Subject: Cleaning robot for hard floors

Hello,

We supply and service cleaning machines for contractors who work in hospitals, shopping centres and airports. They can't find enough night staff. We need a battery-powered robot that scrubs and dries hard floors on its own. We expect to take 800 a year and need a works cost of about €8,000 each.

It should scrub a path at least 450 mm wide, pressing with at least 25 kg, and dry at least 600 mm. It carries 50 litres of clean water and cleans for 4.3 hours on one charge. It drives at 1 m/s and climbs 8% ramps with full tanks.

Space is tight. Please stay within 780 mm in length and width and 1,250 mm in height, and let it turn round in a dead end 850 mm wide. With water it may weigh 230 kg at most, because of our tail lifts.

It must charge on the docks that we already have. They offer two contacts, 64 mm between centres, 255 mm above the floor, with up to 40 A for a 25.6 V battery. Many sites have no dock, so a plain tap hose must also fill it, and an overfill must not reach the electrics.

It works indoors among the public, on wet floors and with ordinary detergents. We will have it approved to IEC 63327. Hospitals want the air that it blows out filtered to class H13.

Cleaners must be able to take off the brushes and the squeegee without tools. One person must be able to push a dead robot away. Our technicians want to change the battery without lifting off the tanks.

Please propose a design. How it is made, and by whom, is up to you.

Regards

## Design

**What the floor and the doorway ask**

With one tankful aboard, the heaviest case is 150 kg dry plus 50 kg of water, scrubbing up an 8% ramp. Slope and 2% rolling resistance take 200 × 9.81 × 0.10 = 196 N. Brushes and squeegee add about 125 N of drag. The drives must therefore push with 321 N.

**Plan: a round machine that turns about its middle**

1. *Two driven wheels near the middle, a sprung caster at each end.* With the axle 90 mm from the rear of a 690 mm square body, the far corners would sweep √(600² + 345²) = 692 mm, a circle of nearly 1.4 m. With the axle 17 mm ahead of the middle, the outermost points, the corners of the rear cover beside the dock contacts, sweep about 376 mm.

2. *Three 190 mm disc brushes.* A single 450 mm disc doesn't fit ahead of the wheels: half of 780 mm less the wheel's radius leaves about 307 mm. Two discs abreast leave an unscrubbed strip between them. Two outer discs 330 mm apart, with a third behind the gap, scrub 330 + 190 = 520 mm and overlap by 25 mm on each side.

3. *Tanks one above the other.* Side by side, 50 kg of water would move across during a run. Moved by 300 mm, it shifts 490 × 0.3 / 0.56 = 263 N from one drive wheel to the other. So the clean tank wraps round a dry bay for battery and electronics, and the recovery tank nests on top under a lid.

**Grip and drive**

4. *Hub motors, 165 mm wheels.* Each needs 321 × 0.0825 / 2 = 13.2 N m, against 15 rated and 30 peak. At 1 m/s that is 160 W of its 250 W. Spring brakes close without power; to hold on an 8% ramp, each must be ordered for at least 6.5 N m. A latching knob at the rear frees both through Bowden cables, and its contact stops the driver from driving meanwhile.

5. *Casters with 12 mm of travel.* At the foot of an 8% ramp, rigid casters would lift the drive wheels by 9 mm. These start at 250 N and rise by 10 N/mm, so about 950 N stays on the drive wheels. The push then needs a friction of 0.34.

6. *Welded steel chassis.* Laser-cut S235 parts stand in holes and notches of an 8 mm tank plate. A casting would need costly tools at 800 a year. If the drive wheels alone carry the robot, 981 N acts 82 mm from the middle of each 8 mm side wall. At the upper wheel bolts about 157 mm of width remains, which gives 48 MPa.

**Keeping brushes and squeegee on the floor**

7. *Both hang on parallel 105 mm links,* so they stay level. The four yokes are the same part. Each actuator only pulls: at work its rod rides free, so the floor sets the height.

8. *Brush pressure from weight and a soft spring.* The deck's 175 N and a 1.5 N/mm spring squeezed by 73 mm give 285 N, or 29 kg. Over ±15 mm this changes by 22.5 N, so nominally 26.7 kg remains. Lifting takes 175 + 155 = 330 N of the actuator's 500 N.

9. *One gear motor per brush.* With 95 N, a friction of 0.35 and an 80 mm radius, a brush needs 2.7 N m; the motor gives 3.5. An acetal hub drives it by a hexagon, and magnets hold it up.

10. *A curved squeegee behind the wheels.* Its rear blade spans about 668 mm. Two small casters limit the blades' bend to 5 mm. Two hand knobs release it.

**Water, air and power**

11. *Rotationally moulded HDPE tanks, 7 mm thick.* The price aim decides this: blow or injection moulds for hollow bodies this large cost far more, and we need only three or four of each a day. Threaded inserts are moulded in blind, so they open no leak. Covers and tank plate meet them with slots, which take up the scatter in shrinkage.

12. *An open filler neck outside the body.* A sensor reports when 50 litres are in. At 52 litres the neck overflows outside.

13. *Blower and H13 canister in the bay.* Air passes hose, basket, recovery tank, standpipe, blower and filter, and leaves by a pipe that ends 117 mm above the floor.

14. *A 25.6 V, 100 Ah battery.* It stores 2,560 Wh. At an estimated mean of 560 W, 4.3 hours take 2,408 Wh. That mean supposes less brush friction than in point 9, and a throttled blower: with that friction the brushes' 229 W and the drive's 164 W leave 167 W for losses, electronics and blower.

**Being safe among people**

15. Two 2D lidars look out of a gap round the base; a 3D lidar, cameras and sonars look higher up, and two cliff sensors at the floor ahead. None looks for a drop behind, so rear ones must be added. Stop button and bumper switch act through a two-channel relay, which opens the motor contactor. The bumper is meant for what the sensors miss at a creep of 0.1 m/s, but doesn't give enough for that yet.

**Making it**

- Chassis, yokes and carrier: S235, laser-cut, bent or sawn, then powder-coated. Pivot holes are drilled in line after welding, so the links don't bind.
- Brush deck, squeegee walls and clamps: stainless 304, because they stay wet.
- Fourteen covers: injection-moulded ABS, 3 to 3.5 mm thick, shaped for a straight pull. Many holes across the pull are drilled, which saves slides. The face is polycarbonate.
- Blades, skirt and gaskets: die-cut sheet.
- Brush hubs and link pins: turned from bar.
- Bought: wheel drives, casters, gear motors, actuators, battery, blower, pump, valve, sensors, computer, drivers, hoses and brushes.
- Cables: from one rack, down through three grommets in the tank plate, and up to console, face and lidar through a 32 mm conduit in the recovery tank.

**Putting it together and opening it again**

1. Weld, drill and coat the chassis. Fit switch, latch, water units, neck cover and front band.
2. Fit blower, filter, fan, rack and battery, then the one post that is screwed down.
3. Join the tanks on the bench, lower them and bolt them down.
4. On a lift, fit wheels, casters, brush deck and squeegee.
5. Fit face, crown, console and lid, then panel, covers, bands, bumper and hoses.

For service, the bumper comes off with one finger on its latch, which frees the way to the brushes. The battery slides out to the right once the service panel and the screwed post are off.

**Check against the brief**

| Target | Verdict |
|---|---|
| 800 a year | Met by the chosen processes |
| €8,000 | Not costed; rotational moulding, laser-cut steel, shared yokes and slide-free moulds serve it, but it must be priced before release |
| Scrub 450 mm | Met, 520 mm |
| Press with 25 kg | Nominally met, 26.7 kg at the lowest point of the float; the spring's tolerance must be set so that 25 kg remain |
| Dry 600 mm | Blade spans 668 mm; pick-up to be tested |
| 50 litres | Met, 52 up to the neck's lip |
| 4.3 hours | Likely missed at point 9's friction, to be tested; a new battery has only 6% to spare at the estimated 560 W |
| 1 m/s | Met, 1.1 m/s |
| 8% ramp, full | Torque met; grip on wet floors to be tested; if it slips, brushes and squeegee must be lifted there, which needs only 196 / 1,282 = 0.15 |
| 780 × 780 × 1,250 mm | Met, about 690 × 700 × 1,125 with hoses and skirt, lid shut |
| Turn in 850 mm | Met, about 750 mm |
| 230 kg with water | Met, 200 kg with one tankful; missed at 245 kg if refilled over 45 litres of dirty water, so it must call for emptying first |
| Existing docks | Contacts fit, at 255 mm and 64 mm apart; 40 A not met yet, as the charge fuse and diode are rated for just that and need reserve |
| Tap hose, safe overfill | The open neck takes the hose; safe overfill not met yet: the overflow stays out of the bay, but runs down near the dock contacts and a rear camera; to be tested once it is led past them |
| Ordinary detergents | Not shown; they can crack stressed ABS, polycarbonate and HDPE, so grades must be chosen and tested |
| IEC 63327 | Not met yet; safety-rated scanners and a longer bumper come first, then the tests |
| H13 exhaust | Met only in part: the suction air passes an H13 filter, whose seals are to be tested, but the bay's cooling air passes only a fan mat |
| Brushes and squeegee off without tools | Met for the brushes; the squeegee needs two knobs and its hose pulled out of the elbow by hand, which is to be tested |
| Push a dead robot | Brakes release without power; pushing force, about 39 + 125 = 164 N on the level with brushes down, to be tested |
| Battery out under the tanks | Met |

Weak spots, all still open:

- The bumper gives only 2 mm. Its switch trips after 0.5 mm, and at 0.1 m/s the rest is used up in 15 ms. Safety rests on the lidars and cameras.
- The recovery tank reports full at 40 litres, less than the clean tank holds. If most of the water is picked up, it must be emptied before the clean tank runs dry. Unless you agree to that, it must grow before its mould is ordered.
- The front blade is held by six screws, so changing the rubber itself there needs a key. If your cleaners are to do it, it needs a tool-free clamp that presses outward, as this blade lies on the hollow side of its wall, where a tightened band like the rear one would pull away.
- The battery has little reserve for ageing.

**Next steps**

The model that follows doesn't have these changes yet. All four hold up its release, and the fourth also the tank moulds.

1. Replace the 2D lidars by safety-rated scanners that open the relay themselves, and let the bumper give more than the stopping distance measured at creep. Both take room, and the scanners weigh on the €8,000. Add the rear cliff sensors.
2. Lead the overflow from below the neck's lip through a hose to the floor, wide enough for a tap's full flow, and raise the lip so that the tank still overflows only at 52 litres.
3. Put an H13 filter behind the fan's mat, with a stronger fan; work out the filter's area and the bay's temperature.
4. Fit a charge fuse and diode with reserve above 40 A. Measure the mean power, then enlarge the battery: at 560 W, one aged to 80% needs 2,408 / 0.8 = 3,010 Wh when new, or 118 Ah, and more room in the bay, so the tanks must grow taller to keep the 50 litres.

design.py (build123d, millimetres) builds the pieces and their assembly, and ends with product, the parts list, where each made piece names the folder of its shop programs. Its other words: bodies: what moves as one, the first standing still; joins: how the copies of a body hold; joints: a tree, each at 0 in the pose drawn; stops: copies that meet at the end of a range; loops: pins that close a linkage; followers: pushed along until they touch; rolls: how it runs on the floor; springs: their two ends; cables: drawn only; order: each copy with the way it comes from, and how far; show: about six seconds of the product at work; along: threaded on before the wire is fixed; slings: cloth or cord fast to two bodies; carries: the load of its use; yearly: how many are made in a year; spec: the ratings, loads, sizes and flows of such a product; drives: what moves each axis; tools: tool points with their payload. Part 1 of 6:

FILE: design.py
"""It faces -y; its left side is +x."""

import math
from functools import cache

from build123d import *


UP = (Align.CENTER, Align.CENTER, Align.MIN)
DOWN = (Align.CENTER, Align.CENTER, Align.MAX)
CUT, KEEP = Mode.SUBTRACT, Mode.INTERSECT
SIDES = (1, -1)  # left, right
FAR = 450  # clear of the robot in plan

# ---------------------------------------------------------------- sizes: skin
# Rows of a skin: height, half width, y of front, y of the widest line, y of rear, fullness in front and behind.
BARREL = [
    (250, 329, -332, 0, 338, 2.0, 2.15), (300, 328, -331, 0, 337, 2.0, 2.15), (350, 325, -330, 0, 334, 2.02, 2.2),
    (400, 323, -329, 0, 330, 2.06, 2.22), (450, 321, -328, 0, 325, 2.1, 2.22), (500, 318, -327, 0, 319, 2.15, 2.21),
    (550, 315, -325, 0, 312, 2.2, 2.2), (600, 312, -322, 0, 303, 2.25, 2.17), (650, 308, -318, 0, 295, 2.3, 2.15),
    (700, 304, -312, 0, 287, 2.36, 2.1), (750, 301, -305, 0, 279, 2.42, 2.05), (800, 299, -298, 0, 274, 2.44, 2.02),
    (850, 297, -294, 0, 272, 2.46, 2.0), (900, 295, -292, 0, 270, 2.48, 2.0)]
SHOULDER = [*BARREL[9:13], (900, 290, -290, 0, 258, 2.48, 2.0), (950, 275, -276, 0, 244, 2.55, 2.05),
            (1000, 255, -245, 0, 236, 2.65, 2.2), (1050, 234, -196, 0, 228, 2.7, 2.3)]
DOME = [
    (850, 302, -326, -30, 285, 2.32, 2.1), (890, 299, -318, -30, 278, 2.37, 2.15), (935, 290, -303, -28, 268, 2.44, 2.2),
    (975, 278, -284, -22, 258, 2.55, 2.3), (1010, 266, -257, -14, 249, 2.72, 2.42), (1042, 253, -218, -4, 239, 2.92, 2.56),
    (1069, 242, -172, 10, 229, 3.05, 2.7), (1090, 229, -116, 34, 217, 2.8, 2.8), (1104, 200, -58, 62, 202, 2.45, 2.8),
    (1112.5, 130, 8, 88, 176, 2.1, 2.3), (1116, 26, 78, 98, 118, 2.0, 2.0)]
SCOOP = [(620, 48, 0), (665, 48, 0.6), (710, 50, 2.2), (755, 53, 3.6), (800, 58, 4), (850, 66, 4), (900, 74, 4)]  # flank: height, bearing of its crease, depth
SCOOP_STEP, SCOOP_END = 4.5, 125  # degrees
HOSE_GROOVE = (122, 648, 36, 20)  # for the drain hose: bearing, height, radius, depth
CHANNEL, CHANNEL_HALF, CHANNEL_DEPTH, CHANNEL_END = [(620, 122), (900, 114)], 10, 24, (880, 960)  # for the suction hose, down the right side: heights and bearings
FACE_DISH = (735, 795, 20, 36)  # behind the face: from and to height, depth, half span in degrees
HOSE_DISH = (850, 930, 22, 104, 34)  # for the hose ends: from and to height, depth, bearing, half span

TANK_WALL, TANK_EDGE, CORNER_FILL = 7, 10.5, 0.96  # the wall, which is thicker in the corners
COVER_WALL, SEAM = 3.5, 1.5
PLATE_TOP, PLATE_T = 297, 8  # the tank plate
SEAM_LINE = [(-380, 752), (-325, 752), (-270, 763), (-170, 798), (-70, 833), (60, 860), (195, 872), (380, 875)]  # y, z of the seam between the tanks
KEEL_Z, KEEL_HALF, KEEL_LEAN, KEEL_R, KEEL_ROOT_R = 724, 147, 27, 20, 26
TANK_TOP, TANK_TOP_R = 1032, 12
CONSOLE_SLOPE, CONSOLE_SEAT_Y = 42, 186  # the slope behind the tank's top
BAY_TOP, BAY_R, BAY_TURN = 599, 258, -24  # the dry bay behind the service panel, and the bearing that it faces
BAY_EDGE = [(270, 14), (450, 24), (620, 52)]  # height and set-back of the bay's two upright edges; the right one stops short of the channel, so that the panel leaves its mould
BAY_CORNER_R, BAY_POST_R, BAY_FOOT_R = 26, 15, 12
WELLS = [(-185, 56), (158, 124)]  # y and diameter of the wells through the clean tank, for pipes and tie bolts
WELL_DRAFT = 2  # the wells narrow downward, so that the tank comes off their cores
WELL_GASKET, WELL_DISH_R = (12, 15), 20  # a foam ring in a dish round each well: how far it keeps off the well, and its width

# Facets of a faceted body: a point and the outward normal; those off the middle stand on both sides.
PANEL_SCREWS = [*[(bearing, 576) for bearing in (0, 50.5, -43, -80)], (58, 334)]  # bearing, height
CUP_D, CUP_DEPTH, CUP_DEEP, CUP_FLOOR, CUP_SPREAD = 19, 2.9, 19, 2, 30  # recesses within 30 degrees of the pull are deep cups, the others shallow
RELIEF = [((0, -314, 320), (0, 1, 0)), ((0, -314, 340), (0, 0.87, 0.5)), ((32, -314, 338), (0.62, 0.76, 0.17)), ((0, 0, 280), (0, 0, -1)), ((0, -360, 0), (0, -1, 0))]

BAND_PLAN, BAND_Z, BAND_TOP, BAND_EDGE, BAND_WALL = (0, 328, -331, 0, 337, 2.0, 2.15), 205, 296, 11, 3
BAND_UNDER = (150, 3.2)  # the underside runs in and falls by so much
BAND_JOINTS = (-192, 228)  # y of the seams between front, sides and rear
BAND_SCREW_Y, BAND_SCREW_Z, BAND_CUP_D = {1: (-130, 140), -1: (-130, 95)}, 276, 14  # by side
BAND_BOSS_X = 104
EYE_POCKET = [((0, -314, 300), (0, 1, 0.02)), ((0, -334, 267), (0, 0.74, -0.67)), ((46, -314, 290), (0.62, 0.7, -0.3)), ((0, 0, 320), (0, 0, 1)), ((0, -360, 0), (0, -1, 0))]
EYE_CHIN = [((0, -336, 265), (0, -0.86, -0.5)), ((42, -335, 265), (0.6, -0.72, -0.35)), ((0, -336, 269), (0, -0.74, 0.67)), ((0, -300, 0), (0, 1, 0)), ((0, 0, 208), (0, 0, -1))]
DEPTH_SLOT, BAND_EYE_Z = (82, 12), 278
CONE_AT, CONE_D, CONE_FLARE = (153, -279, 263), 30, 22
SONAR_SLOT = (27, 15)
VEE, VEE_FLOOR, TOF_SLOT = [(153, 213), (272, 213), (234, 273), (218, 273)], [(331, 212), (312, 274)], (15, 8)
TOF_AT, TOF_DIP, TOF_TOE = (226, -227, 267), 40, 20  # the cliff sensors look down and outward by so many degrees, at the floor 300 ahead
DOCK_PAD = [((0, 342, 255), (0, 1, 0)), ((110, 342, 255), (0.55, 0.83, 0)), ((0, 342, 278), (0, 0.15, 1)), ((0, 342, 230), (0, 0.15, -1)), ((0, 240, 0), (0, -1, 0)), ((225, 264, 255), (0.9, 0.4, 0))]
DOCK_SLOT, DOCK_Z, REAR_EYE_X, LENS_D = (120, 34), 255, 92, 12
RELEASE_AT, RELEASE_Z, RELEASE_D, RELEASE_BODY = (-186, 248), 234, 28, 34  # the brake release: x and y of its lug's face, and its knob
LIDARS, LIDAR_HEAD_D, LIDAR_Z = [(-171, -232), (173, 257)], 43, 170

BASE_FRONT, BASE_ARCS, BASE_Z, BASE_DRAFT = -342, [(415, 25), (270, 40), (415, 25)], 46, 1  # radius and sweep of each arc, from the nose to the side
BEVEL_FRONT, BEVEL_ARCS, BEVEL_LEAN, BASE_EDGE = -327, [(396, 25), (270, 40), (396, 25)], 15, 6  # at the top
DECK_Z, DECK_FALL = 156, 0.7  # the base's top above the middle, and its fall to the front in degrees
BASE_JOINT, BASE_END, NOTCH_Y, NOTCH_Z = -72, 212, 31, 108
SCALLOP = ((226, 214), 46)  # behind the neck, for the hand at the squeegee's knob
NECK_R, NECK_HALF, NECK_REAR, NECK_TOP, NECK_FOOT, NECK_JOINT, NECK_OPEN = 252, 206, 185, 200, 18, -150, 160
NECK_SCREW_X, NECK_SCREW_Z, SIDE_SCREWS = 54, 187, [(15, 186), (120, 186)]
GRIP = [((0, -296, 145), (0, 1, 0.03)), ((0, -320, 138), (0, 0.03, -1)), ((51, -325, 138), (0.9, 0.12, -0.42)), ((0, 0, 170), (0, 0, 1)), ((0, -360, 0), (0, -1, 0))]
FOOT_POCKET = [((0, -320, 83), (0, 1, 0)), ((0, -342, 95), (0, 0.1, 1)), ((0, -342, 70), (0, 0.1, -1)), ((41, -342, 95), (0.92, 0.25, -0.3)), ((0, -350, 0), (0, -1, 0))]
AXLE_Y, WHEEL_D, WHEEL_W, WHEEL_X, ARCH_GAP, ARCH_BLEND = -17, 165, 50, 255, 9, 24
ARCH_MARK = (16, 2, 186)  # a small block on the neck, above the axle: width, depth and top
PEG_X, PEG_Z, PEG_D, PEG_Y, PEG_BORE = 90, 118, 13.2, -281, 42  # the bumper's pegs
BUMPER_TRAVEL, BUMPER_STOP = 2, (24, 20.6)  # it gives until the cups round its pegs meet the nose bar

BROW = [(-345, 886), (-288, 890), (-247, 897), (-186, 908), (-105, 925), (-45, 940), (-14, 958), (4, 990), (26, 1019), (66, 1029), (110, 1020), (160, 1004), (320, 990)]
FACE_GAP = (159, 913.5, 15)  # half width, height and corner of the crown's cut-out
LID_FRONT, LID_REAR, LID_REAR_R, LID_GAP, LID_SWING = -173, 152, 520, 2.5, 90
LID_BEVEL = ((233, -60, 1056), (0.86, -0.1, 0.5))  # the facet along each side of the lid
SHELF = ((-156, 1038.5), (89, 1072))  # y, z of the lid's lower edge
WELL_SIZE, WELL_Y, WELL_R = (410, 272), -14, 50  # under the lid
MOUTH, MOUTH_R, GASKET, GASKET_T, GASKET_SQUEEZE = (300, 204), 24, (7, 19), 6, 2
FINGER_NOTCH = [((-222, 0, 1050), (1, 0, -0.1)), ((0, -14, 1042), (0, 0.13, -1)), ((0, -52, 1036), (0, -0.85, -0.5)), ((0, 26, 1047), (0, 0.95, -0.3)), ((0, 0, 1120), (0, 0, 1)), ((-300, 0, 0), (-1, 0, 0))]
LID_TAB = 3  # the lid's grip hangs so far into the notch
HINGE_Z, HINGE_W, HINGE_LEAF, HINGE_T, HINGE_KNUCKLE, HINGE_SCREW = 1117, 90, 25, 2.5, 6, (30, 16)
CROWN_SCREWS = [(s * 188, y) for y in (-75, 15) for s in SIDES]
STRAP_W, STRAP_T, STRAP_END, STRAP_TOP = 20, 1.2, 10, (60, 1086)  # the lid's straps, from the rear crown screws to y, z under the lid

POD_WAY, POD_WALL = Vector(0, -1, 1).normalized(), 3
POD_BLOCK = [((0, -309, 1040), (0, -1, 0.02)), ((0, -306, 1073), (0, -0.24, 1)), ((0, -218, 1094), (0, 0.68, 0.73)), ((42, -309, 1073), (1, -0.12, 0.06)), ((0, -308, 960), (0, -0.72, -0.69)), ((0, -200, 980), (0, 0.7, -0.7))]
POD_NOSE = [((0, -309, 1003), (0, -0.82, 0.57)), ((0, -337, 964), (0, -0.73, -0.68)), ((34, -336, 964), (1, -0.2, 0.02)), ((0, -272, 954), (0, 0.8, -0.6)), ((0, -290, 1010), (0, 0.3, 0.95))]
POD_FOOT = [((0, -309, 946), (0, -0.8, -0.6)), ((68, -307, 948), (1, -0.42, -0.06)), ((89, -273, 1007), (1, -0.2, 0.14)), ((0, -207, 1066), (0, 0.6, 0.8)), ((0, -230, 960), (0, 0.7, -0.7)), ((0, -300, 1030), (0, -0.7, 0.7))]
POD_ARC = [(-318, 925), (-273, 1007), (-190, 1077)]  # y, z of the foot's top
POD_EDGE, POD_BLEND, POD_STEP, POD_GAP = 4, 6, 0.5, 0.5
POD_SEAM, POD_PANEL = [(-320, 1021), (-272, 1060), (-200, 1092)], (72, 28, 1050)  # y, z of the seam round the block; width, height and middle of the panel above it
POD_SCREWS, POD_SCREW_SINK = [(62, -297, 970), (73, -222, 1056)], 4
POD_SONAR_Z, SPOT_W, LIDAR_DOME, LIDAR_DOME_R, LIDAR_SCREWS, LIDAR_SINK = 1016, 46, (0, -256, 1092), 32, (66, 52), (6.5, 1.5)

FACE_R, FACE_ARC, FACE_WALL = 520, [(-315, 735), (-305, 840), (-310, 925)], 3
FACE_RIM = [((0, -305, 911), (0, -0.03, 1)), ((152, -284, 911), (1, -0.12, 0.1)), ((162, -281, 821), (0.94, -0.3, -0.33)), ((0, -305, 746), (0, -0.15, -1)), ((0, -240, 0), (0, 1, 0)), ((0, -345, 0), (0, -1, 0))]
FACE_BLOCKS = [
    [((0, -334, 848), (0, -0.74, 0.67)), ((0, -334, 848), (0, -0.9, -0.43)), ((66, -332, 848), (1, -0.2, 0)), ((0, -290, 0), (0, 1, 0))],
    [((0, -326, 804), (0, -0.88, 0.47)), ((0, -326, 804), (0, -0.76, -0.65)), ((66, -324, 804), (1, -0.25, 0)), ((0, -290, 0), (0, 1, 0))]]
FACE_CHIN = [((0, -304, 781), (0, 1, -0.2)), ((0, -304, 781), (0, 0.1, 1)), ((68, -304, 781), (0.9, 0.44, 0)), ((0, 0, 730), (0, 0, -1)), ((0, -340, 0), (0, -1, 0))]
FACE_SCREWS, FACE_CUP_D, FACE_SEAT_Y = [(128, 878), (109, 779)], 12, (-277.5, -289.5)
FACE_NOTCH = (50, 12)  # for the head cables
EYE_X, EYE_Z, EYE_D, FACE_SLOT_Z, FACE_SONAR_Z, BAR_Z, BAR_SLOT = 44, 833, 25, 793, 764, 898, (270, 12)

CONSOLE_HALF, CONSOLE_RUN, CONSOLE_R, CONSOLE_H, CONSOLE_SPLIT = 196, (-38, 121), 48, 46, 22
CONSOLE_BOLTS = [(s * x, v) for s in SIDES for x, v in ((78, 20), (28, 42))]
CONSOLE_SCREWS = [(s * x, v) for s in SIDES for x, v in ((172, 72), (112, 98))]
SCREEN, SCREEN_V, STOP_AT, START_AT, KEY_AT, BUTTON_D = (190, 116), 42, (-143, 0), (143, 40), (143, 0), 22  # screen, start button and key switch
SCREEN_PLAY = 1  # under its bezel


# ---------------------------------------------------------------- sizes: chassis
PLATE_R, PLATE_NOTCH, PLATE_Z = 322, (150, -309.5), PLATE_TOP - PLATE_T
CHANNEL_NOTCH = (362, 110)  # radius of its centre, and diameter
TANK_BOLTS, TANK_BOLT_R, OUTLET_BEARING, OUTLET_HOLE = (78, 125, 180, 225), 290, 108, 32
GROMMETS, GROMMET_HOLE, GROMMET_BORE, LIP = [(112, -206), (-112, -206), (122, 165)], 42, 36, 2
SPINE_X, SPINE_T, SPINE_WINDOW = 70, 5, (-171, 234, 84)  # inner face; y, z and diameter of the window for cables and tubes
NOSE_Y, NOSE_BAR, NOSE_T = -288, (212, 30), 4
SPINE = [(-232, PLATE_Z), (-232, 146), (NOSE_Y, 146), (NOSE_Y, 96), (-110, 96), (-110, 222), (0, 222), (0, 160), (50, 78),
         (245, 78), (245, 106), (120, 106), (120, PLATE_Z)]
WALL_X, WALL_T, ACCESS_D = NECK_HALF - 4.2, 8, 16  # outer face of the side walls
WALL = [(-100, PLATE_Z), (-100, 150), (-64, 130), (-64, 36), (36, 36), (135, 135), (135, PLATE_Z)]
GUSSET_Y, GUSSET_Z = -9, (224, 128)
CASTER_YS, CASTER_H, CASTER_PLATE, CASTER_BOLTS = (-248, 205), 100, 68, (56, 44)
CASTER_D, CASTER_W, CASTER_TRAIL, CASTER_PLATE_T = 65, 26, 24, 6
BRACKET_T, NECK_T, NECK_UPRIGHT, NECK_FLANGE, LATCH_SCREWS = 3, 5, (122, 60), 28, (14, -254)
LUG_W, LUG_T, LUG_FOOT, FRONT_LUG = 24, 5, 247, (21, 30, 20)  # the front lug: height, flange, and how far back its screw stands
TAB_HOLE, TAB_H, TAB_PLAY, LUG_TAB = 12, 6, 0.2, 14  # an upright stands with its tabs in round holes, which are plug-welded; those at the rim in notches
SPINE_TABS, WALL_TABS, GUSSET_TABS, BRACKET_TABS = (-110, 100), (-70, 90), (100, 170), 24
CASTER_TAB, NOSE_TAB = 20, 12
DOCK_LUGS = (49, 308)  # x and y of their faces
POST, POST_WALL, POST_R, SHORT_POST_TOP = 25, 2.5, 4, 350
POST_FOOT, POST_FOOT_PITCH = (70, 42, 5), 48  # the right post is screwed down; without it the battery slides out to that side
LIDAR_TOP, LIDAR_BODY_D, LIDAR_EARS, BRACKET_BACK = 243, 48, 64, 20
TIE_BAR, TIE_YS, TIE_LENGTH, TIE_SLEEVE = (140, 24, 8), (WELLS[0][0], 200), 150, (12, 1.5, KEEL_Z - BAY_TOP)
PEG_BUSH, SWITCH_D, SWITCH_BACK, SWITCH_THREAD, PLUNGER_D, PLUNGER_TRAVEL = (16, 14), 12, 7, 26, 6, 5
PEG_FLOAT = 2  # the right bush sits in a slot, which takes up the moulding's shrinkage
SPRING_WIRE, SPRING_D, SPRING_COILS, SPRING_FREE, SPRING_FITTED = 1.4, 18, 6, 30, 22  # together they hold the bumper out with 20 N
SPRING_Y = NOSE_Y - NOSE_T - LIP  # the springs stand on the bushes
REST_Y, REST_X, REST_Z = -80, (232, 246), (140, 149)  # the rests under the bumper's ends

# ---------------------------------------------------------------- sizes: drives and lifts
HUB_FLANGE, HUB_PCD, HUB_PILOT, HUB_SHAFT, TYRE_T = (100, 12), 80, 30, 20, 15
PIN_D, PIN_HOLE, PIN_END, CLIP_GROOVE = 10, 10.2, 3, (8, 1.05)  # bright bar h9; grooves for DIN 6799
PIN_HALF = SPINE_X + SPINE_T + 0.5  # to the clips
YOKE_L, YOKE_T, YOKE_HALF, YOKE_R, YOKE_WEB, YOKE_DEPTH = 105, 4, SPINE_X - 1.5, 12, (18, 49), 22
BUSH_BORE, BUSH_SEAT, BUSH_FLANGE = 10.08, 12, (18, 1)
DECK_LIFT, SQUEEGEE_LIFT = 30, 45  # over the floor
DECK_DROP, SQUEEGEE_DROP = 15, 20  # under the floor: so far each follows a hollow, a ramp or its wear
DECK_FLOAT, SQUEEGEE_FLOAT = 30, 12  # an actuator only pulls: its rod rides up freely by so much
SQUEEGEE_PRESS = 5  # the squeegee's weight of 50 N bends the blades by so much, until its casters carry it
DECK_SPRING_WIRE, DECK_SPRING_D, DECK_SPRING_COILS, DECK_SPRING_FREE = 3, 38, 11, 184  # 1.5 N/mm: 110 N and the deck's 175 N press the brushes with 29 kg
SEAT_Z, SEAT_T, SEAT_D, SEAT_ENDS, SEAT_PLAY = -11, 3, 31, (-18, 10), 0.5  # the spring's seat, along the rod from its pin
DECK_PIVOTS, DECK_ANCHOR = [(59, 127), (32, 182)], (-45, 276)  # y, z of the lower and upper pivot, and of the actuator
SQUEEGEE_PIVOTS, SQUEEGEE_ANCHOR, SQUEEGEE_RISE = [(80, 160), (68, 207)], (22, 270), (SQUEEGEE_LIFT + SQUEEGEE_PRESS) / 2


def swung(pivot, rise, way):
    """Where a yoke that points to the front (-1) or the rear (1) has its pin, so far above its pivot."""
    return pivot[0] + way * math.sqrt(YOKE_L**2 - rise**2), pivot[1] + rise


DECK_PINS = [swung(p, -DECK_LIFT / 2, -1) for p in DECK_PIVOTS]  # the bristles just touch
SQUEEGEE_PINS = [swung(p, SQUEEGEE_RISE, 1) for p in SQUEEGEE_PIVOTS]  # raised
DECK_CLOSED = math.dist(DECK_ANCHOR, swung(DECK_PIVOTS[0], DECK_LIFT / 2, -1))
DECK_OUT = math.dist(DECK_ANCHOR, DECK_PINS[0]) - DECK_CLOSED
DECK_STROKE = math.dist(DECK_ANCHOR, swung(DECK_PIVOTS[0], -DECK_LIFT / 2 - DECK_DROP, -1)) - DECK_CLOSED
SQUEEGEE_CLOSED = math.dist(SQUEEGEE_ANCHOR, SQUEEGEE_PINS[1])
SQUEEGEE_DOWN, SQUEEGEE_STROKE = [math.dist(SQUEEGEE_ANCHOR, swung(SQUEEGEE_PIVOTS[1], SQUEEGEE_RISE - SQUEEGEE_LIFT - drop, 1)) - SQUEEGEE_CLOSED for drop in (0, SQUEEGEE_DROP)]
CLEVIS_W, ROD_D, NUT_Z, NUT_H, NUT_W, LIFT_GEARBOX, LIFT_MOTOR_X = 20, 18, 27, 8, 6, 42, 40
DECK_SPRING_FITTED = DECK_CLOSED + DECK_OUT + SEAT_Z - LIFT_GEARBOX
SPACER = (13.5, 1.6, SPINE_X - CLEVIS_W / 2 - 0.5)  # diameter, wall, length; welded to the spine on a mandrel

BRUSH_D, BRUSH_BACK, BRUSH_Z = 190, (180, 16), 22
BRUSHES = [((165, -163), 46), ((-165, -163), -46), ((0, -59), 180)]  # axis, and the turn of its gear motor
DECK_PLATE_Z, DECK_T, DECK_EDGE = 58, 3, (-176, -20)
DECK_TOP, EAR_R, EAR_FOOT, EAR_TAB = DECK_PLATE_Z + DECK_T, 13, (-100, -24), 30
GEARBOX_R, GEARBOX_H, MOTOR_OFFSET, MOTOR_D, MOTOR_H, GEARBOX_PCD, GEARBOX_PILOT = 42, 38, 60, 76, 138, 64, 32
SHAFT_D, KEY_W, KEY_OUT = 14, 5, 9.3  # DIN 6885 keyway
HUB_Z, HUB_HEX, HUB_DISC, HUB_NECK, HUB_WELL = 24, (36, 14), (78, 8), (32, 10), (22, 8)
MAGNET, MAGNET_STUD, MAGNET_R, BRUSH_RING = (12, 4.5), (3, 8), 29, (46, 72, 2)  # three hold a brush of 6 N with 100 N
NOZZLES, NOZZLE_D = [(126, -202), (-126, -202), (50, -84)], 8
JET_D, JET_L = 0.8, 1.5  # the orifice in each nozzle's tip, which shares the water evenly among the brushes

# ---------------------------------------------------------------- sizes: squeegee and skirt
SQUEEGEE_Z, SQUEEGEE_T, SQUEEGEE_WALL_Z, SQUEEGEE_WALL = 97, 3, 66, 4
REAR_ARC, FRONT_ARC = (0, 329, 82.5), (-49, 334, 74)  # y of the centre, inner radius and half span of each wall
BLADE_T, BLADE_Z, BLADE_NOTCHES = 3, (SQUEEGEE_LIFT, 99), range(-60, 61, 15)
CLAMP_T, CLAMP_Z, CLAMP_SHORT, BLADE_SCREW_Z, BLADE_SQUEEZE = 1, (64, 98), 1.5, 81, 0.3
REAR_CLAMP_T, REAR_CLAMP_SPAN, HOOK, HOOK_SLOT, REAR_CLAMP_GAP = 1.5, 79, (16, 8), 5, 1  # the rear clamp's halves hook into the wall; width and length of the hook
HOOK_LEAD = (1.2, 4)  # the rolling ends so many degrees before the hook, and a flat so long leads to its bend
TOGGLE, TOGGLE_SPAN = (22, 6), 8  # width and height of the latch that draws them tight, and its half span
TOGGLE_LUG_T, TOGGLE_POST, TOGGLE_POST_X = 1.5, (6, 5), 30  # a lug on each half carries a post for the latch
REAR_PINS, BLADE_PIN, FRONT_SCREWS = range(-66, 67, 22), (4, 6), range(-65, 66, 26)  # degrees from straight back
PORT_Y, STUB_D, STUB_WALL, STUB_H = 310, 32, 1.5, 24
KNOBS, KNOB_D, KNOB_TOP = [(s * 152, 275) for s in SIDES], 50, 157
CARRIER_T, CARRIER_R, CARRIER_SPAN, CARRIER_NOTCH = 4, (270, 328), 35, 46
CARRIER_Z = SQUEEGEE_Z + SQUEEGEE_T
ARM_EDGE, ARM_TAB = [(252, 174), (267, CARRIER_Z + CARRIER_T), (304, CARRIER_Z + CARRIER_T), (270, 194), (220, 198)], 20
SUPPORTS, SUPPORT_D, SUPPORT_W, SUPPORT_TRAIL, SUPPORT_STEM, SUPPORT_LOBE = [(s * 115, 222) for s in SIDES], 32, 14, 12, 8, 32  # the squeegee's casters
SUPPORT_H = CARRIER_Z - SQUEEGEE_LIFT - SQUEEGEE_PRESS
SKIRT_T, SKIRT_Z, SKIRT_IN = 3, (4, 62), 7.5
SKIRT_ARCS = [(403, 25), (4, 0), (257, 40), (4, 0), (395, 9.3)]  # from the nose to the side
SKIRT_FLARE = [(4, 0), (4, -40), (12.5, 0), (7, 28), (22, 0)]  # out under the bumper's wall, to the tab
SKIRT_SCREWS, SKIRT_SCREW_Z, STRIP_T, STRIP_H, STRIP_END = (60, 205, 385), 55, 1, 14, 6
SKIRT_PILOT = (2.3, 6)  # diameter and depth

# ---------------------------------------------------------------- sizes: hoses
DRAIN_D, SUCTION_D, HOSE_PITCH, HOSE_RIB, HOSE_WALL, HOSE_GRIP = 38, 32, 7, 2, 1.5, 24
CLIP_W, CLIP_T, CLIP_BASE, CLIP_OPEN = 20, 3, 6, 80
CUFF_FOOT, CAP_TOP = Vector(316, -9, 885), Vector(270, 120, 1046)
SLEEVE, CUFF_NECK, CUFF_L, CUFF_WALL, HOLDER_AT = (47, 40), 40, 204, 3, 117
CUFF_LEAD = 3
CAP_D, CAP_H, CAP_BOSS, TETHER_D, TETHER_W, TETHER_T, TETHER_TURN = 56, 60, 46, 59, 10, 4, 42
DRAIN_RUN = [(78.6, 810), (72.8, 760), (70.4, 713), (72.4, 670), (80, 646), (91.3, 642), (106, 647), HOSE_GROOVE[:2], (137, 649), (151, 662)]  # bearing, height
DRAIN_GAPS = (4, 4, 4.5, 7, 4, 2, -1, CLIP_BASE + 2 - HOSE_GROOVE[3], -1, 6)  # between hose and barrel
DRAIN_CLIPS, DRAIN_OUT = (3, 7), Vector(0, 317, 744)  # the outlet's bore lies level with the tank's floor
SUCTION_IN, SUCTION_WAY, SUCTION_LEAN = Vector(-274, 92, 1001), Vector(0.93, -0.37, 0).normalized(), 5
INLET_CUP = (16, 12, 106.5, 956)  # in the tank's wall under the elbow: diameter, depth, bearing and height
SUCTION_RUN, SUCTION_CLIPS = (880, 825, 745, 662, 540, 420, 310), (1, 3)  # heights in the channel
SUCTION_CORNER, SUCTION_BEND, SUCTION_OUT = Vector(-285, 179, 179), 48, 137  # it turns under the band with this radius, into this bearing
SUCTION_BOW = [(-190, 287, 177), (-149, 308, 167)]  # its slack, for the squeegee's whole drop
ELBOW_R, ELBOW_NOSE, ELBOW_SOCKET, ELBOW_WALL, CLAMP_W = 25, 21, 33, 5, 9
DRAIN_SOCKET = 9  # the drain elbow is welded onto its pipe
STRETCH = 0.95  # rubber sleeves are this much smaller than what they grip
PIPE_WALL, INLET_PIPE, DRAIN_PIPE = 3, 100, 28
DRILL_POINT = 118  # the drain pipe's seat runs out in the tank's floor at this angle
FILLER, FILLER_AT, FILLER_HOLE = (46, 70, 12), (141, 724), 24
SPOUT_AT, SPOUT_D, SPOUT_BEND, SPOUT_LIP = (-168, 672), 50, 28, 800  # the filler neck takes an open hose; its lip is the overflow, outside the robot
EMPTYING_AT = (168, 328)  # the clean tank's drain coupling

# ---------------------------------------------------------------- sizes: in the tanks and the bay
INSERTS = {4: (7, 16), 5: (8, 16), 6: (9, 16), 8: (12, 20)}  # thread: diameter, length
TANK_SLOT, CROWN_SLOT, CONSOLE_SLOT, FACE_SLOT, HUB_SLOT = (15, 9), (11, 6.6), (9, 6.6), (7.5, 5.5), (7.5, 5.5)  # over the tanks' inserts
DOME_FLAT, BOSS_FILL, CLEAN_ROOT, RECOVERY_ROOT = 1, 1.03, 3, 2  # the tanks' inserts end in a dome, so that the melt covers them; it builds a little thicker there, and rounds the bosses' roots
STANDPIPE, STANDPIPE_D, STANDPIPE_Z = (-28, 148), 40, (505, 935)
CONDUIT, CONDUIT_Z, CONDUIT_CABLES = (32, 150), (570, TANK_TOP + 14), (6, 5, 5, 5, 4, 4, 4, 3)
FLOAT_LIFT, LEVEL_D, LEVEL_AT, LEVEL_LOW, LEVEL_HIGH = 14, 12, (90, 150), (135, 335), (216, 40)
EMPTY_STEM, FULL_STEM, FILL_STEM = 45, 110, 165  # the second reports 40 litres, and the float shuts at 45; the third ends a fill at 50, 2 short of the overflow
BREATHER, BREATHER_D = (129, 825), 4  # bearing and height, in the outer wall above the overflow
BASKET, BASKET_WALL, BASKET_RIM, BASKET_HOLE, BASKET_KEY = (86, 92), 2, 5.5, 40, 8  # length and depth; two keys lie in notches of the mouth
BATTERY, BATTERY_Y, EAR, EAR_T = (330, 175, 215), -52, 16, 5
BATTERY_PLUG, BATTERY_PLUG_AT, BATTERY_PLUG_GRIP = (34, 56, 40), (-120, -45), 0.04
BLOWER_D, BLOWER_OUT_Z, BLOWER_MOUNT, BOBBIN = 144, 430, 66, (20, 15)
FILTER_AT, FILTER_D, FILTER_H, VENT_D, DUCT_Z = (-150, 100), 96, 168, 60, (BLOWER_OUT_Z + 32, 530)
FILTER_SEAL = (46, 12, 54)  # diameter, length, and how far its mouth lies from the canister's axis
RACK_Y, RACK, RACK_T, RACK_FOOT, RACK_SCREWS = -175, (344, 268), 5, 38, (150, -150)
BOARD, BOARD_T, BOARD_AT, STANDOFF = (180, 110), 1.6, (78, 503), 12
BOARD_HOLES = [(x, y) for x in (-85, 25, 85) for y in (-50, 50)]
BOARD_PLUGS = {**{name: (x, -46) for name, x in [("supply", -69), ("right brush", -42), ("middle brush", -16), ("left brush", 10), ("deck lift", 35), ("squeegee lift", 49), ("pump", 63), ("valve", 75)]},
               **{name: (x, 47) for name, x in [("CAN", -33), ("fill level", -11), ("dirty level", 9), ("blower", 44), ("clean level", 64)]}}
RACK_UNITS = {"Computer": ((-95, 505), (120, 110, 50)), "Wheel driver": ((92, 398), (120, 80, 35)),
              "Contactor": ((-26, 413), (44, 56, 45)), "Safety relay": ((-119, 413), (70, 56, 40)),
              "Main fuse": ((-128, 369), (50, 24, 24)), "Charge guard": ((-40, 369), (50, 24, 24)),
              "Logic fuse": ((-52, 343), (30, 16, 22)), "Blower fuse": ((-52, 321), (30, 16, 22)),
              "Board fuse": ((16, 343), (30, 16, 22)), "Minus bar": ((32, 321), (60, 16, 14))}  # x, z and size
SOCKETS = {"Computer": (7, 3), "Wheel driver": (6, 2), "Safety relay": (4, 2)}  # columns and rows
WATER_UNITS = {"Strainer": ((268, 0, 0), (40, 40, 24)), "Pump": ((219, -137, -45), (44, 70, 46)), "Water valve": ((0, -180, -90), (40, 48, 34))}  # x, y, turn and size
FAN_AT, FAN, FAN_PITCH, FAN_HOLE = (134, 84), (80, 80, 25), 71.5, 76  # it blows filtered air into the bay, which leaves by the panel's seam and the grommets
INTAKE, EXHAUST = (84, 84, 18), (VENT_D, 2, 180)  # the fan's filter; diameter, wall and length of the pipe that leads the blower's damp air down to the floor
PORT_DROP, HUB_AT, HUB_SIZE = 14, (0, -279, 866), (112, 26, 12)

# ---------------------------------------------------------------- sculpted surfaces
def row_at(rows, t):
    """The row at the fractional index t, on smooth curves through the rows."""
    k = min(max(int(t), 0), len(rows) - 2)
    s, b, c = t - k, rows[k], rows[k + 1]
    a = rows[k - 1] if k else [2 * p - q for p, q in zip(b, c)]
    d = rows[k + 2] if k + 2 < len(rows) else [2 * q - p for p, q in zip(b, c)]
    return [q + s * (r - p + s * (2 * p - 5 * q + 4 * r - u + s * (3 * (q - r) + u - p))) / 2 for p, q, r, u in zip(a, b, c, d)]


def index_of(rows, z):
    k = min(max(sum(r[0] <= z for r in rows) - 1, 0), len(rows) - 2)
    return k + (z - rows[k][0]) / (rows[k + 1][0] - rows[k][0])


def ease(value, start, end):
    return (1 - math.cos(math.pi * min(max((value - start) / (end - start), 0), 1))) / 2


def polar(radius, bearing, z=0):
    """Bearings run from the front (-y) toward the left (+x)."""
    return Vector(radius * math.sin(math.radians(bearing)), -radius * math.cos(math.radians(bearing)), z)


def flank_scoop(bearing, z):
    _, crease, depth = row_at(SCOOP, index_of(SCOOP, max(z, SCOOP[0][0])))
    return max(depth, 0) * ease(bearing, crease - SCOOP_STEP / 2, crease + SCOOP_STEP / 2) * ease(bearing, SCOOP_END, crease + SCOOP_STEP)


def shoulder_dishes(bearing, z):
    face = FACE_DISH[2] * ease(z, *FACE_DISH[:2]) * ease(bearing, FACE_DISH[3], 0)
    return face + HOSE_DISH[2] * ease(z, *HOSE_DISH[:2]) * ease(abs(bearing - HOSE_DISH[3]), HOSE_DISH[4], 0)


def channel_bearing(z):
    (z0, low), (z1, high) = CHANNEL
    return low + (high - low) * ease(z, z0, z1)


def channelled(dents=None):
    """The dents of the right side: those of the left, and the suction hose's channel."""
    return lambda bearing, z: (dents(bearing, z) if dents else 0) + CHANNEL_DEPTH * ease(abs(bearing - channel_bearing(z)), CHANNEL_HALF, 0) * ease(z, *CHANNEL_END[::-1])


def across_channel(bearings):
    return [*[b for b in bearings if b < 98], *range(100, 137, 2), *[b for b in bearings if b > 138]]


def skin_point(rows, t, bearing, dents=None):
    z, half, front, mid, rear, full_front, full_rear = row_at(rows, t)
    way = polar(1, bearing)
    reach, full = (mid - front, full_front) if way.Y < 0 else (rear - mid, full_rear)
    radius = (abs(way.X / half) ** full + abs(way.Y / reach) ** full) ** (-1 / full)
    return Vector(0, mid, z) + way * (radius - (dents(180 - abs(180 - abs(bearing)), z) if dents else 0))


def skin_normal(rows, t, bearing, dents=None):
    around = skin_point(rows, t, bearing + 0.2, dents) - skin_point(rows, t, bearing - 0.2, dents)
    return around.cross(skin_point(rows, t + 0.02, bearing, dents) - skin_point(rows, t - 0.02, bearing, dents)).normalized()


def skin_plane(rows, bearing, z, dents=None):
    """The tangent plane of a skin, its x level and its z outward."""
    t = index_of(rows, z)
    normal = skin_normal(rows, t, bearing, dents)
    return Plane(skin_point(rows, t, bearing, dents), x_dir=Vector(0, 0, 1).cross(normal), z_dir=normal)


def half_ring(points, bearings):
    pace = [(points[1] - points[0]).length / (bearings[1] - bearings[0]), (points[-1] - points[-2]).length / (bearings[-1] - bearings[-2])]
    return Edge.make_spline(points, [Vector(pace[0], 0, 0), Vector(-pace[1], 0, 0)], parameters=list(bearings), scale=False)


def skin(rows, inset, steps, dents=None, bearings=range(0, 181, 9), follow=None, channel=False):
    """The solid inside a skin, less a wall of inset; follow swings the bearings with the height."""
    sections, count = [], (len(rows) - 1) * steps
    sides = [(dents, bearings), (channelled(dents), across_channel(bearings)) if channel else (dents, bearings)]
    for k in range(count + 1):
        t, halves = k / steps, []
        for dent, marks in sides:
            ways = [follow(b, row_at(rows, t)[0]) if follow else b for b in marks]
            points = [skin_point(rows, t, b, dent) - skin_normal(rows, t, b, dent) * inset for b in ways]
            if k in (0, count):
                level = halves[0].start_point().Z if halves else sum(p.Z for p in points) / len(points)
                points = [Vector(p.X, p.Y, level) for p in points]
            halves.append(half_ring(points, marks))
        sections.append(Wire([halves[0], halves[1].mirror(Plane.YZ)]))
    return Solid.make_loft(sections)


def sharp_edges(solid):
    """The edges at which two faces meet at an angle."""
    faces_at = {}
    for face in solid.faces():
        for edge in face.edges():
            faces_at.setdefault(edge, []).append(face)
    return ShapeList(e for e, f in faces_at.items() if len(f) == 2 and f[0].normal_at(e @ 0.5).get_angle(f[1].normal_at(e @ 0.5)) > 8)


def faceted(facets, grow=0.0, radius=0.0, paired=True):
    """A convex body between facets, moved outward by grow, with rounded edges."""
    if paired:
        facets = [*facets, *[((-p[0], *p[1:]), (-n[0], *n[1:])) for p, n in facets if n[0]]]
    with BuildPart() as block:
        with Locations((0, 0, 600)):
            Box(1000, 1000, 1400)
        for point, normal in facets:
            split(bisect_by=Plane(point, z_dir=normal).offset(grow), keep=Keep.BOTTOM)
        if radius and radius + grow > 0.4:
            fillet(block.edges(), radius + grow)
    return block.part


def arc_line(start, steps, inset=0.0):
    """A line in plan from start along its x, so far to its left. Steps are (radius, degrees to the left) or (length, 0)."""
    edges = []
    for size, angle in steps:
        centre = Pos(0, math.copysign(size, angle))
        marks = [start * centre * Rot(0, 0, angle * k) * centre.inverse() if angle else start * Pos(size * k, 0) for k in (0, 0.5, 1)]
        a, b, c = [(mark * Pos(0, inset)).position for mark in marks]
        edges.append(Edge.make_three_point_arc(a, b, c) if angle else Edge.make_line(a, c))
        start = marks[-1]
    return Wire(edges)


def facing(point, way, x_dir=None):
    """A place whose z points along way."""
    return Plane(point, x_dir=x_dir, z_dir=way).location


def lean(angle):
    return math.tan(math.radians(angle))


def front_windows(slots, y=-345, depth=85):
    """Cuts slots (x, z, width, height) along y through the part in hand."""
    with BuildSketch(Plane.XZ.offset(-y)) as windows:
        for x, z, width, height in slots:
            with Locations((x, z)):
                SlotOverall(width, height) if width > height else Circle(width / 2)
    extrude(windows.sketch, amount=-depth, mode=CUT)


def recess(place, diameter, grow=0.0, height=40, draft=2):
    """Cuts a drafted round recess that stands on place, out of the part in hand."""
    with Locations(place * Pos(0, 0, -grow)):
        Cone(diameter / 2 + grow, diameter / 2 + grow + height * lean(draft), height, align=UP, mode=CUT)


def bore(places, diameter, depth, above=0.0):
    """Cuts holes from each place down its z, out of the part in hand."""
    with Locations(*[p * Pos(0, 0, above) for p in places]):
        Cylinder(diameter / 2, depth + above, align=DOWN, mode=CUT)


def slots(places, size, depth, above=0.0, middle=None):
    """Like bore. The slots point at one middle: a tank's shrinkage finds room, and the piece stays centred on it."""
    if middle is None:
        middle = sum((place.position for place in places), Vector()) / len(places)
    for place in places:
        way = Plane(place).to_local_coords(middle)
        with BuildSketch(Plane(place).offset(above)) as slot:
            SlotOverall(*size, rotation=math.degrees(math.atan2(way.Y, way.X)))
        extrude(slot.sketch, amount=-depth - above, mode=CUT)


def pilots(places, diameter, depth):
    """Cuts drafted holes from each place up its z, out of the part in hand."""
    with Locations(*places):
        Cone(diameter / 2, diameter / 2 - depth * lean(0.55), depth, align=UP, mode=CUT)


def bosses(places, diameter, height, within):
    """Drafted bosses that rise from places along their z, as far as they lie within a body."""
    with BuildPart() as posts:
        with Locations(*places):
            Cone(diameter / 2, diameter / 2 + height * lean(1), height, align=UP)
        add(within, mode=KEEP)
    return posts.part


# ---------------------------------------------------------------- tanks
GROOVE = skin_plane(BARREL, *HOSE_GROOVE[:2], flank_scoop)


def along_crease(bearing, z):
    crease = row_at(SCOOP, index_of(SCOOP, max(z, SCOOP[0][0])))[1]
    return bearing + (crease - SCOOP[3][1]) * ease(bearing, 0, 45) * ease(bearing, 108, 65)


@cache
def saddle(grow, floor):
    """All that lies above the seam between the tanks, with the recovery tank's keel."""
    lean = math.radians(KEEL_LEAN)
    foot = KEEL_HALF + grow / math.cos(lean) + (floor - KEEL_Z) * math.tan(lean)
    with BuildPart() as room:
        with BuildSketch(Plane.YZ):
            with BuildLine():
                seam = Edge.make_spline([Vector(p) for p in SEAM_LINE])
                line = Spline(*[seam @ (k / 20) + (seam % (k / 20)).cross(Vector(0, 0, 1)) * grow for k in range(21)])
                Polyline(line @ 1, ((line @ 1).X, 1200), ((line @ 0).X, 1200), line @ 0)
            make_face()
        extrude(amount=FAR, both=True)
        with BuildSketch(Plane.XZ) as keel:
            Polygon((-foot, floor), (foot, floor), (foot + 200 * math.tan(lean), floor + 200), (-foot - 200 * math.tan(lean), floor + 200), align=None)
            fillet(keel.vertices().group_by(Axis.Y)[0], KEEL_R + grow)
        extrude(amount=FAR, both=True)
        Box(2 * FAR, 680, 3000, mode=KEEP)
        fillet([e for e in sharp_edges(room.part) if e.is_interior], KEEL_ROOT_R - grow)
    return room.part


def bay_side(inset):
    """The sketch of what lies behind the bay's upright edges, as seen from the bay's side."""
    with BuildSketch(Plane.YZ.rotated((0, 0, BAY_TURN))) as side:
        with BuildLine():
            edge = Edge.make_three_point_arc(*[(-back, z) for z, back in BAY_EDGE])
            arc = ThreePointArc(*[edge @ t + (edge @ t - edge.arc_center).normalized() * inset for t in (0, 0.5, 1)])
            Polyline(arc @ 1, (FAR, (arc @ 1).Y), (FAR, (arc @ 0).Y), arc @ 0)
        make_face()
    return side.sketch


@cache
def above_bay(inset):
    """All that the dry bay and the tank plate leave to the clean tank."""
    with BuildPart() as room:
        extrude(bay_side(inset), amount=FAR, both=True)
        with Locations((0, 0, PLATE_TOP + inset)):
            Cylinder(FAR - 50, 600, align=UP, rotation=(0, 0, BAY_TURN - 90), mode=KEEP)
        Cylinder(BAY_R + inset, 700, align=UP, rotation=(0, 0, BAY_TURN - 90), mode=CUT)
        inside = lambda: [e for e in sharp_edges(room.part) if min(math.hypot(p.X, p.Y) for p in e.positions([0, 0.5, 1])) < FAR - 60]
        fillet([e for e in inside() if e.bounding_box().size.Z > 200], BAY_POST_R - inset)
        fillet([e for e in inside() if e.center().Z < BAY_TOP - 100], BAY_FOOT_R - inset)
        with Locations((0, 0, BAY_TOP + inset)):
            Cylinder(FAR - 50, 400, align=UP, rotation=(0, 0, BAY_TURN - 90))
        fillet(inside(), BAY_CORNER_R + inset)
    return room.part


def well_dish(radius, inset):
    """The gasket's seat in the keel's floor, which runs out in two arcs."""
    depth, r = GASKET_T - GASKET_SQUEEZE, WELL_DISH_R
    turn = math.acos(1 - depth / 2 / r)
    rim, knee = radius + 2 * r * math.sin(turn), (radius + (r + inset) * math.sin(turn), r - depth - (r + inset) * math.cos(turn))
    with BuildPart() as dish:
        with BuildSketch(Plane.XZ):
            with BuildLine():
                RadiusArc((radius, -depth - inset), knee, -r - inset)
                RadiusArc(knee, (rim, -inset), r - inset)
                Polyline((rim, -inset), (rim, 1), (0, 1), (0, -depth - inset), (radius, -depth - inset))
            make_face()
        revolve(axis=Axis.Z)
    return dish.part


@cache
def clean_tank_body(inset):
    bearings = [*range(0, 43, 7), 46, 48.5, 50, 51, 52, 53, 54, 55, 56, 57.5, 60, 64, 70, *range(78, 171, 9), 180]
    core = KEEL_Z - BAY_TOP + 20
    with BuildPart() as body:
        add(skin(BARREL, inset, 2, flank_scoop, bearings, along_crease, channel=True))
        add(above_bay(inset), mode=KEEP)
        add(saddle(SEAM + inset, KEEL_Z - inset), mode=CUT)
        with Locations(GROOVE.location * Pos(0, 0, HOSE_GROOVE[2] - HOSE_GROOVE[3])):
            Cylinder(HOSE_GROOVE[2] + inset, 400, rotation=(0, 90, 180), mode=CUT)
        for y, d in WELLS:
            add(Pos(0, y, KEEL_Z) * well_dish(d / 2 + sum(WELL_GASKET) + 0.5, inset), mode=CUT)
            with Locations((0, y, KEEL_Z)):
                Cone(d / 2 + inset - core * lean(WELL_DRAFT), d / 2 + inset, core, align=DOWN, mode=CUT)
        fillet(sharp_edges(body.part), TANK_EDGE - inset * CORNER_FILL)
    return body.part

@cache
def recovery_tank_body(inset):
    slope = math.radians(CONSOLE_SLOPE)
    knee = (CONSOLE_SEAT_Y - inset * math.tan(slope / 2), TANK_TOP - inset)
    with BuildPart() as body:
        add(skin(SHOULDER, inset, 4, shoulder_dishes, range(0, 181, 6), channel=True))
        with BuildSketch(Plane.YZ) as top:
            Polygon((-FAR, 600), (knee[0] + 200, 600), (knee[0] + 200, knee[1] - 200 * math.tan(slope)), knee, (-FAR, knee[1]), align=None)
            fillet(top.vertices().sort_by_distance(knee)[0], 30 - inset)
        extrude(amount=FAR, both=True, mode=KEEP)
        fillet([e for e in sharp_edges(body.part) if e.center().Z > 900], TANK_TOP_R - inset)
        add(saddle(-inset, KEEL_Z + inset), mode=KEEP)
        fillet(sharp_edges(body.part), TANK_EDGE - inset * CORNER_FILL)
    return body.part


# ---------------------------------------------------------------- covers
# Each cover has a form: its outer body at inset 0, its room at the inset of its wall.
PANEL_WAY = polar(1, BAY_TURN)


def is_cupped(bearing):
    return abs(bearing - BAY_TURN) < CUP_SPREAD


def panel_seat(bearing, z):
    """Where a panel screw's head bears."""
    wall = skin_plane(BARREL, bearing, z)
    way = PANEL_WAY if is_cupped(bearing) else Vector(wall.z_dir.X, wall.z_dir.Y, 0).normalized()
    depth = CUP_DEEP if is_cupped(bearing) else CUP_DEPTH
    return facing(wall.origin - way * depth, way, Vector(0, 0, 1).cross(way))


def side_recess(seat):
    # A recess far round the side runs out toward the front, along the pull
    height = 2 * CUP_DEPTH
    run = 1.1 * height * PANEL_WAY.dot(seat.x_dir) / PANEL_WAY.dot(seat.z_dir)
    with BuildPart() as room:
        for z, shift, d in ((0, math.copysign(0.5, run), CUP_D), (height, run, CUP_D + 1)):
            with BuildSketch(seat.offset(z)):
                with Locations((shift / 2, 0)):
                    SlotCenterToCenter(abs(shift), d)
        loft(ruled=True)
    return room.part


@cache
def panel_form(inset):
    with BuildPart() as form:
        add(skin(BARREL[:9], inset, 1))
        add(faceted(RELIEF, inset, 4), mode=CUT)
        for bearing, z in PANEL_SCREWS:
            if is_cupped(bearing):
                recess(panel_seat(bearing, z), CUP_D, min(inset, CUP_FLOOR))
            elif not inset:
                add(side_recess(Plane(panel_seat(bearing, z))), mode=CUT)
    return form.part


def run_out(radius, length):
    """A round pad with a tail that widens a little, so that it leaves the mould."""
    with BuildSketch() as pad:
        with BuildLine():
            nose = ThreePointArc((0, radius), (-math.copysign(radius, length), 0), (0, -radius))
            Polyline(nose @ 1, (length, -radius - 1), (length, radius + 1), nose @ 0)
        make_face()
    return pad.sketch


def panel_pads():
    """Pads behind the side recesses, run out along the pull."""
    with BuildPart() as pads:
        for bearing, z in PANEL_SCREWS:
            if not is_cupped(bearing):
                seat = Plane(panel_seat(bearing, z)).offset(-CUP_FLOOR)
                run = -1 if bearing > BAY_TURN else 1
                extrude(seat * run_out(CUP_D / 2 + 2, run * 40), amount=CUP_FLOOR + CUP_DEPTH, dir=seat.z_dir)
                add(side_recess(seat.offset(CUP_FLOOR)), mode=CUT)
        add(panel_form(COVER_WALL / 2), mode=KEEP)
    return pads.part


@cache
def panel_blank():
    with BuildPart() as panel:
        add(panel_form(0))
        add(panel_form(COVER_WALL), mode=CUT)
        with BuildSketch(Plane.YZ.rotated((0, 0, BAY_TURN))) as outline:
            with BuildLine():
                edge = ThreePointArc(*[(-back - SEAM, z) for z, back in BAY_EDGE])
                Polyline(edge @ 1, (-FAR, (edge @ 1).Y), (-FAR, (edge @ 0).Y), edge @ 0)
            make_face()
            with Locations((0, (PLATE_TOP + BAY_TOP) / 2)):
                Rectangle(2 * FAR, BAY_TOP - PLATE_TOP - 2 * SEAM, mode=KEEP)
            fillet(outline.vertices().group_by(Axis.Y)[-1].sort_by(Axis.X)[-1], BAY_CORNER_R)
        extrude(amount=FAR, both=True, mode=KEEP)
        add(panel_pads())
    return panel.part


def make_service_panel():
    with BuildPart() as panel:
        add(panel_blank())
        bore([panel_seat(*s) for s in PANEL_SCREWS], 6.6, 10, above=1)
    return panel.part


def plan_ring(row, inset, z, channel):
    rows, halves = [(BAND_Z, *row[1:]), (BAND_TOP, *row[1:])], []
    for dents, bearings in [(channelled(), across_channel(range(0, 181, 9))) if channel and inset < BAND_UNDER[0] else (None, range(0, 181, 9)), (None, range(0, 181, 9))]:
        halves.append(half_ring([skin_point(rows, 0, b, dents) - skin_normal(rows, 0, b, dents) * inset + Vector(0, 0, z - BAND_Z) for b in bearings], bearings))
    return Wire([halves[0], halves[1].mirror(Plane.YZ)])


@cache
def band_form(inset, channel=False):
    run, fall = BAND_UNDER
    edge = [(BAND_EDGE - (BAND_EDGE - inset) * math.sin(math.radians(a)), BAND_Z + BAND_EDGE - (BAND_EDGE - inset) * math.cos(math.radians(a))) for a in (0, 30, 60, 90)]
    with BuildPart() as form:
        add(Solid.make_loft([plan_ring(BAND_PLAN, *p, channel) for p in [(run, BAND_Z - fall + inset), *edge, (inset, BAND_TOP + 30)]], ruled=True))
    return form.part


def neck_plan(grow):
    with BuildSketch() as plan:
        Circle(NECK_R + grow)
        with Locations((0, NECK_REAR / 2)):
            Rectangle(2 * NECK_R, NECK_REAR + 2 * grow)
        with Locations((0, NECK_REAR + grow)):
            Rectangle(2 * (NECK_HALF + grow), 2 * FAR, align=(Align.CENTER, Align.MAX), mode=KEEP)
        fillet([v for v in plan.vertices() if abs(v.X) > NECK_HALF + grow - 1], 24 + grow)
    return plan.sketch


def band_shell(form, y0, y1):
    """Cuts one length of the band from its form."""
    with BuildPart() as shell:
        add(form(0))
        add(form(BAND_WALL), mode=CUT)
        with Locations((0, (y0 + y1) / 2, BAND_TOP)):
            Box(2 * FAR, y1 - y0, 200, align=DOWN, mode=KEEP)
        extrude(neck_plan(1), amount=BAND_TOP, mode=CUT)
    return shell.part


def lidar_notch(at, way):
    with BuildPart() as notch:
        with BuildSketch(Plane.XY.offset(BAND_Z - 10)):
            with Locations((at[0], at[1] + way * 50)):
                SlotCenterToCenter(100, LIDAR_HEAD_D + 7, rotation=90)
        extrude(amount=16)
    return notch.part


def tof_facet(side):
    return Plane((side * TOF_AT[0], *TOF_AT[1:]), x_dir=polar(1, 90 + side * TOF_TOE), z_dir=polar(1, side * TOF_TOE, -lean(TOF_DIP)))


def vee_relief(grow):
    """The two fans under the time-of-flight sensors; at its apex each has the facet that aims its sensor."""
    with BuildPart() as fan:
        with BuildSketch(Plane.XZ.offset(180)) as shape:
            Polygon(*VEE, align=None)
            if grow:
                offset(amount=grow, kind=Kind.INTERSECTION)
        extrude(amount=140, taper=-1)
        with BuildSketch(Plane.XZ):
            (r0, z0), (r1, z1) = VEE_FLOOR
            slope = (r1 - r0) / (z1 - z0)
            Polygon((0, z0 - 20), (r0 - 20 * slope - grow, z0 - 20), (r1 + 20 * slope - grow, z1 + 20), (0, z1 + 20), align=None)
        revolve(axis=Axis.Z, mode=CUT)
        split(bisect_by=tof_facet(1).offset(-grow))
        mirror(about=Plane.YZ)
    return fan.part


@cache
def front_band_form(inset):
    with BuildPart() as form:
        add(band_form(inset))
        add(faceted(EYE_CHIN, -inset))
        add(faceted(EYE_POCKET, inset, 3), mode=CUT)
        for s in SIDES:
            recess(facing((s * CONE_AT[0], *CONE_AT[1:]), (0, -1, 0)), CONE_D - inset * 0.8, inset, 45, CONE_FLARE)
        add(vee_relief(inset), mode=CUT)
    return form.part


BAND_BOSS_Y = -292
BAND_BOSSES = [facing((s * BAND_BOSS_X, BAND_BOSS_Y, BAND_SCREW_Z), (0, -1, 0)) for s in SIDES]


def make_front_band():
    with BuildPart() as band:
        add(band_shell(front_band_form, -FAR, BAND_JOINTS[0] - SEAM / 2))
        add(lidar_notch(LIDARS[0], 1), mode=CUT)
        front_windows([(0, BAND_EYE_Z, *DEPTH_SLOT), *[(s * CONE_AT[0], CONE_AT[2], *SONAR_SLOT) for s in SIDES]])
        with Locations(*[(s * TOF_AT[0], *TOF_AT[1:]) for s in SIDES]):
            Box(TOF_SLOT[0], 30, TOF_SLOT[1], mode=CUT)
        add(bosses(BAND_BOSSES, 7.5, 30, band_form(BAND_WALL / 2)))
        pilots(BAND_BOSSES, 3.5, 19.5)
    return band.part


def band_seat(y, side=1):
    """Where the screw of a side band bears."""
    x = BAND_PLAN[1] * (1 - abs(y / BAND_PLAN[2 if y < 0 else 4]) ** BAND_PLAN[5 if y < 0 else 6]) ** (1 / BAND_PLAN[5 if y < 0 else 6])
    return facing((side * round(x - 11), y, BAND_SCREW_Z), (side, 0, 0))


@cache
def side_band_form(inset, side):
    """Built on the left; the right one has the hose's channel, and is mirrored."""
    with BuildPart() as form:
        add(band_form(inset, side < 0))
        for y in BAND_SCREW_Y[side]:
            recess(band_seat(y), BAND_CUP_D, inset)
    return form.part


def side_band(side):
    with BuildPart() as band:
        add(band_shell(lambda inset: side_band_form(inset, side), BAND_JOINTS[0] + SEAM / 2, BAND_JOINTS[1] - SEAM / 2))
        with Locations((NECK_HALF + 1, 0, 0)):
            Box(FAR, 2 * FAR, FAR, align=(Align.MIN, Align.CENTER, Align.MIN), mode=KEEP)
        bore([band_seat(y) for y in BAND_SCREW_Y[side]], 5.5, 10, above=1)
    return band.part


def make_left_band():
    return side_band(1)


def make_right_band():
    with BuildPart() as band:
        add(side_band(-1).mirror(Plane.YZ))
    return band.part


REAR_BAND_SEATS = [facing((s * 150, 290, DOCK_Z), (0, 1, 0)) for s in SIDES]


@cache
def rear_band_form(inset):
    with BuildPart() as form:
        add(band_form(inset))
        add(faceted(DOCK_PAD, -inset))
        for seat in REAR_BAND_SEATS:
            recess(seat, BAND_CUP_D, inset, 60)
    return form.part


def make_rear_band():
    with BuildPart() as band:
        add(band_shell(rear_band_form, BAND_JOINTS[1] + SEAM / 2, FAR))
        add(lidar_notch(LIDARS[1], -1), mode=CUT)
        front_windows([(0, DOCK_Z, *DOCK_SLOT), *[(s * REAR_EYE_X, DOCK_Z, LENS_D, LENS_D) for s in SIDES]], 320, 40)
        front_windows([(RELEASE_AT[0], RELEASE_Z, RELEASE_D + 4, RELEASE_D + 4)], RELEASE_AT[1], 70)
        bore(REAR_BAND_SEATS, 5.5, 10, above=1)
    return band.part


def base_plan(front, arcs, inset):
    nose = Pos(0, front)
    left = arc_line(nose, [*arcs, ((arc_line(nose, arcs) @ 1).X, 90)], inset)
    return Face(Wire([*left.edges(), *left.mirror(Plane.YZ).edges()])).clean()


@cache
def base_form(inset):
    top = Plane((0, 0, DECK_Z - inset), z_dir=(0, -lean(DECK_FALL), 1))
    with BuildPart() as form:
        extrude(base_plan(BEVEL_FRONT, BEVEL_ARCS, inset * 1.03 - DECK_Z * lean(BEVEL_LEAN)), amount=DECK_Z + 20, taper=BEVEL_LEAN)
        split(bisect_by=top, keep=Keep.BOTTOM)
        fillet([e for e in sharp_edges(form.part) if e.center().Z > BASE_Z], BASE_EDGE - inset)
        extrude(Pos(0, 0, 10) * base_plan(BASE_FRONT, BASE_ARCS, inset - (BASE_Z - 10) * lean(BASE_DRAFT)), amount=200, taper=BASE_DRAFT, mode=KEEP)
    return form.part


@cache
def bumper_form(inset):
    with BuildPart() as form:
        add(base_form(inset))
        add(faceted(GRIP, inset, 4), mode=CUT)
        add(faceted(FOOT_POCKET, inset, 3), mode=CUT)
    return form.part


LATCH_W, LATCH_T, LATCH_Z, LATCH_TIP, LATCH_BARB = 42, 3, 141.5, -322, 2
PEGS = [facing((s * PEG_X, PEG_Y, PEG_Z), (0, -1, 0)) for s in SIDES]


SKIRT_NOSE = Pos(0, BASE_FRONT + SKIRT_IN)


def skirt_seats(inset):
    """Places of the skirt's screws, so far inside its outer face, their z pointing inward."""
    line, seats = arc_line(SKIRT_NOSE, SKIRT_ARCS), []
    for s in SIDES:
        for run in SKIRT_SCREWS:
            at, way = line @ (run / line.length), line % (run / line.length)
            seats.append(facing((s * at.X, at.Y, SKIRT_SCREW_Z), (-s * way.Y, way.X, 0), (way.X, s * way.Y, 0)) * Pos(0, 0, inset))
    return seats
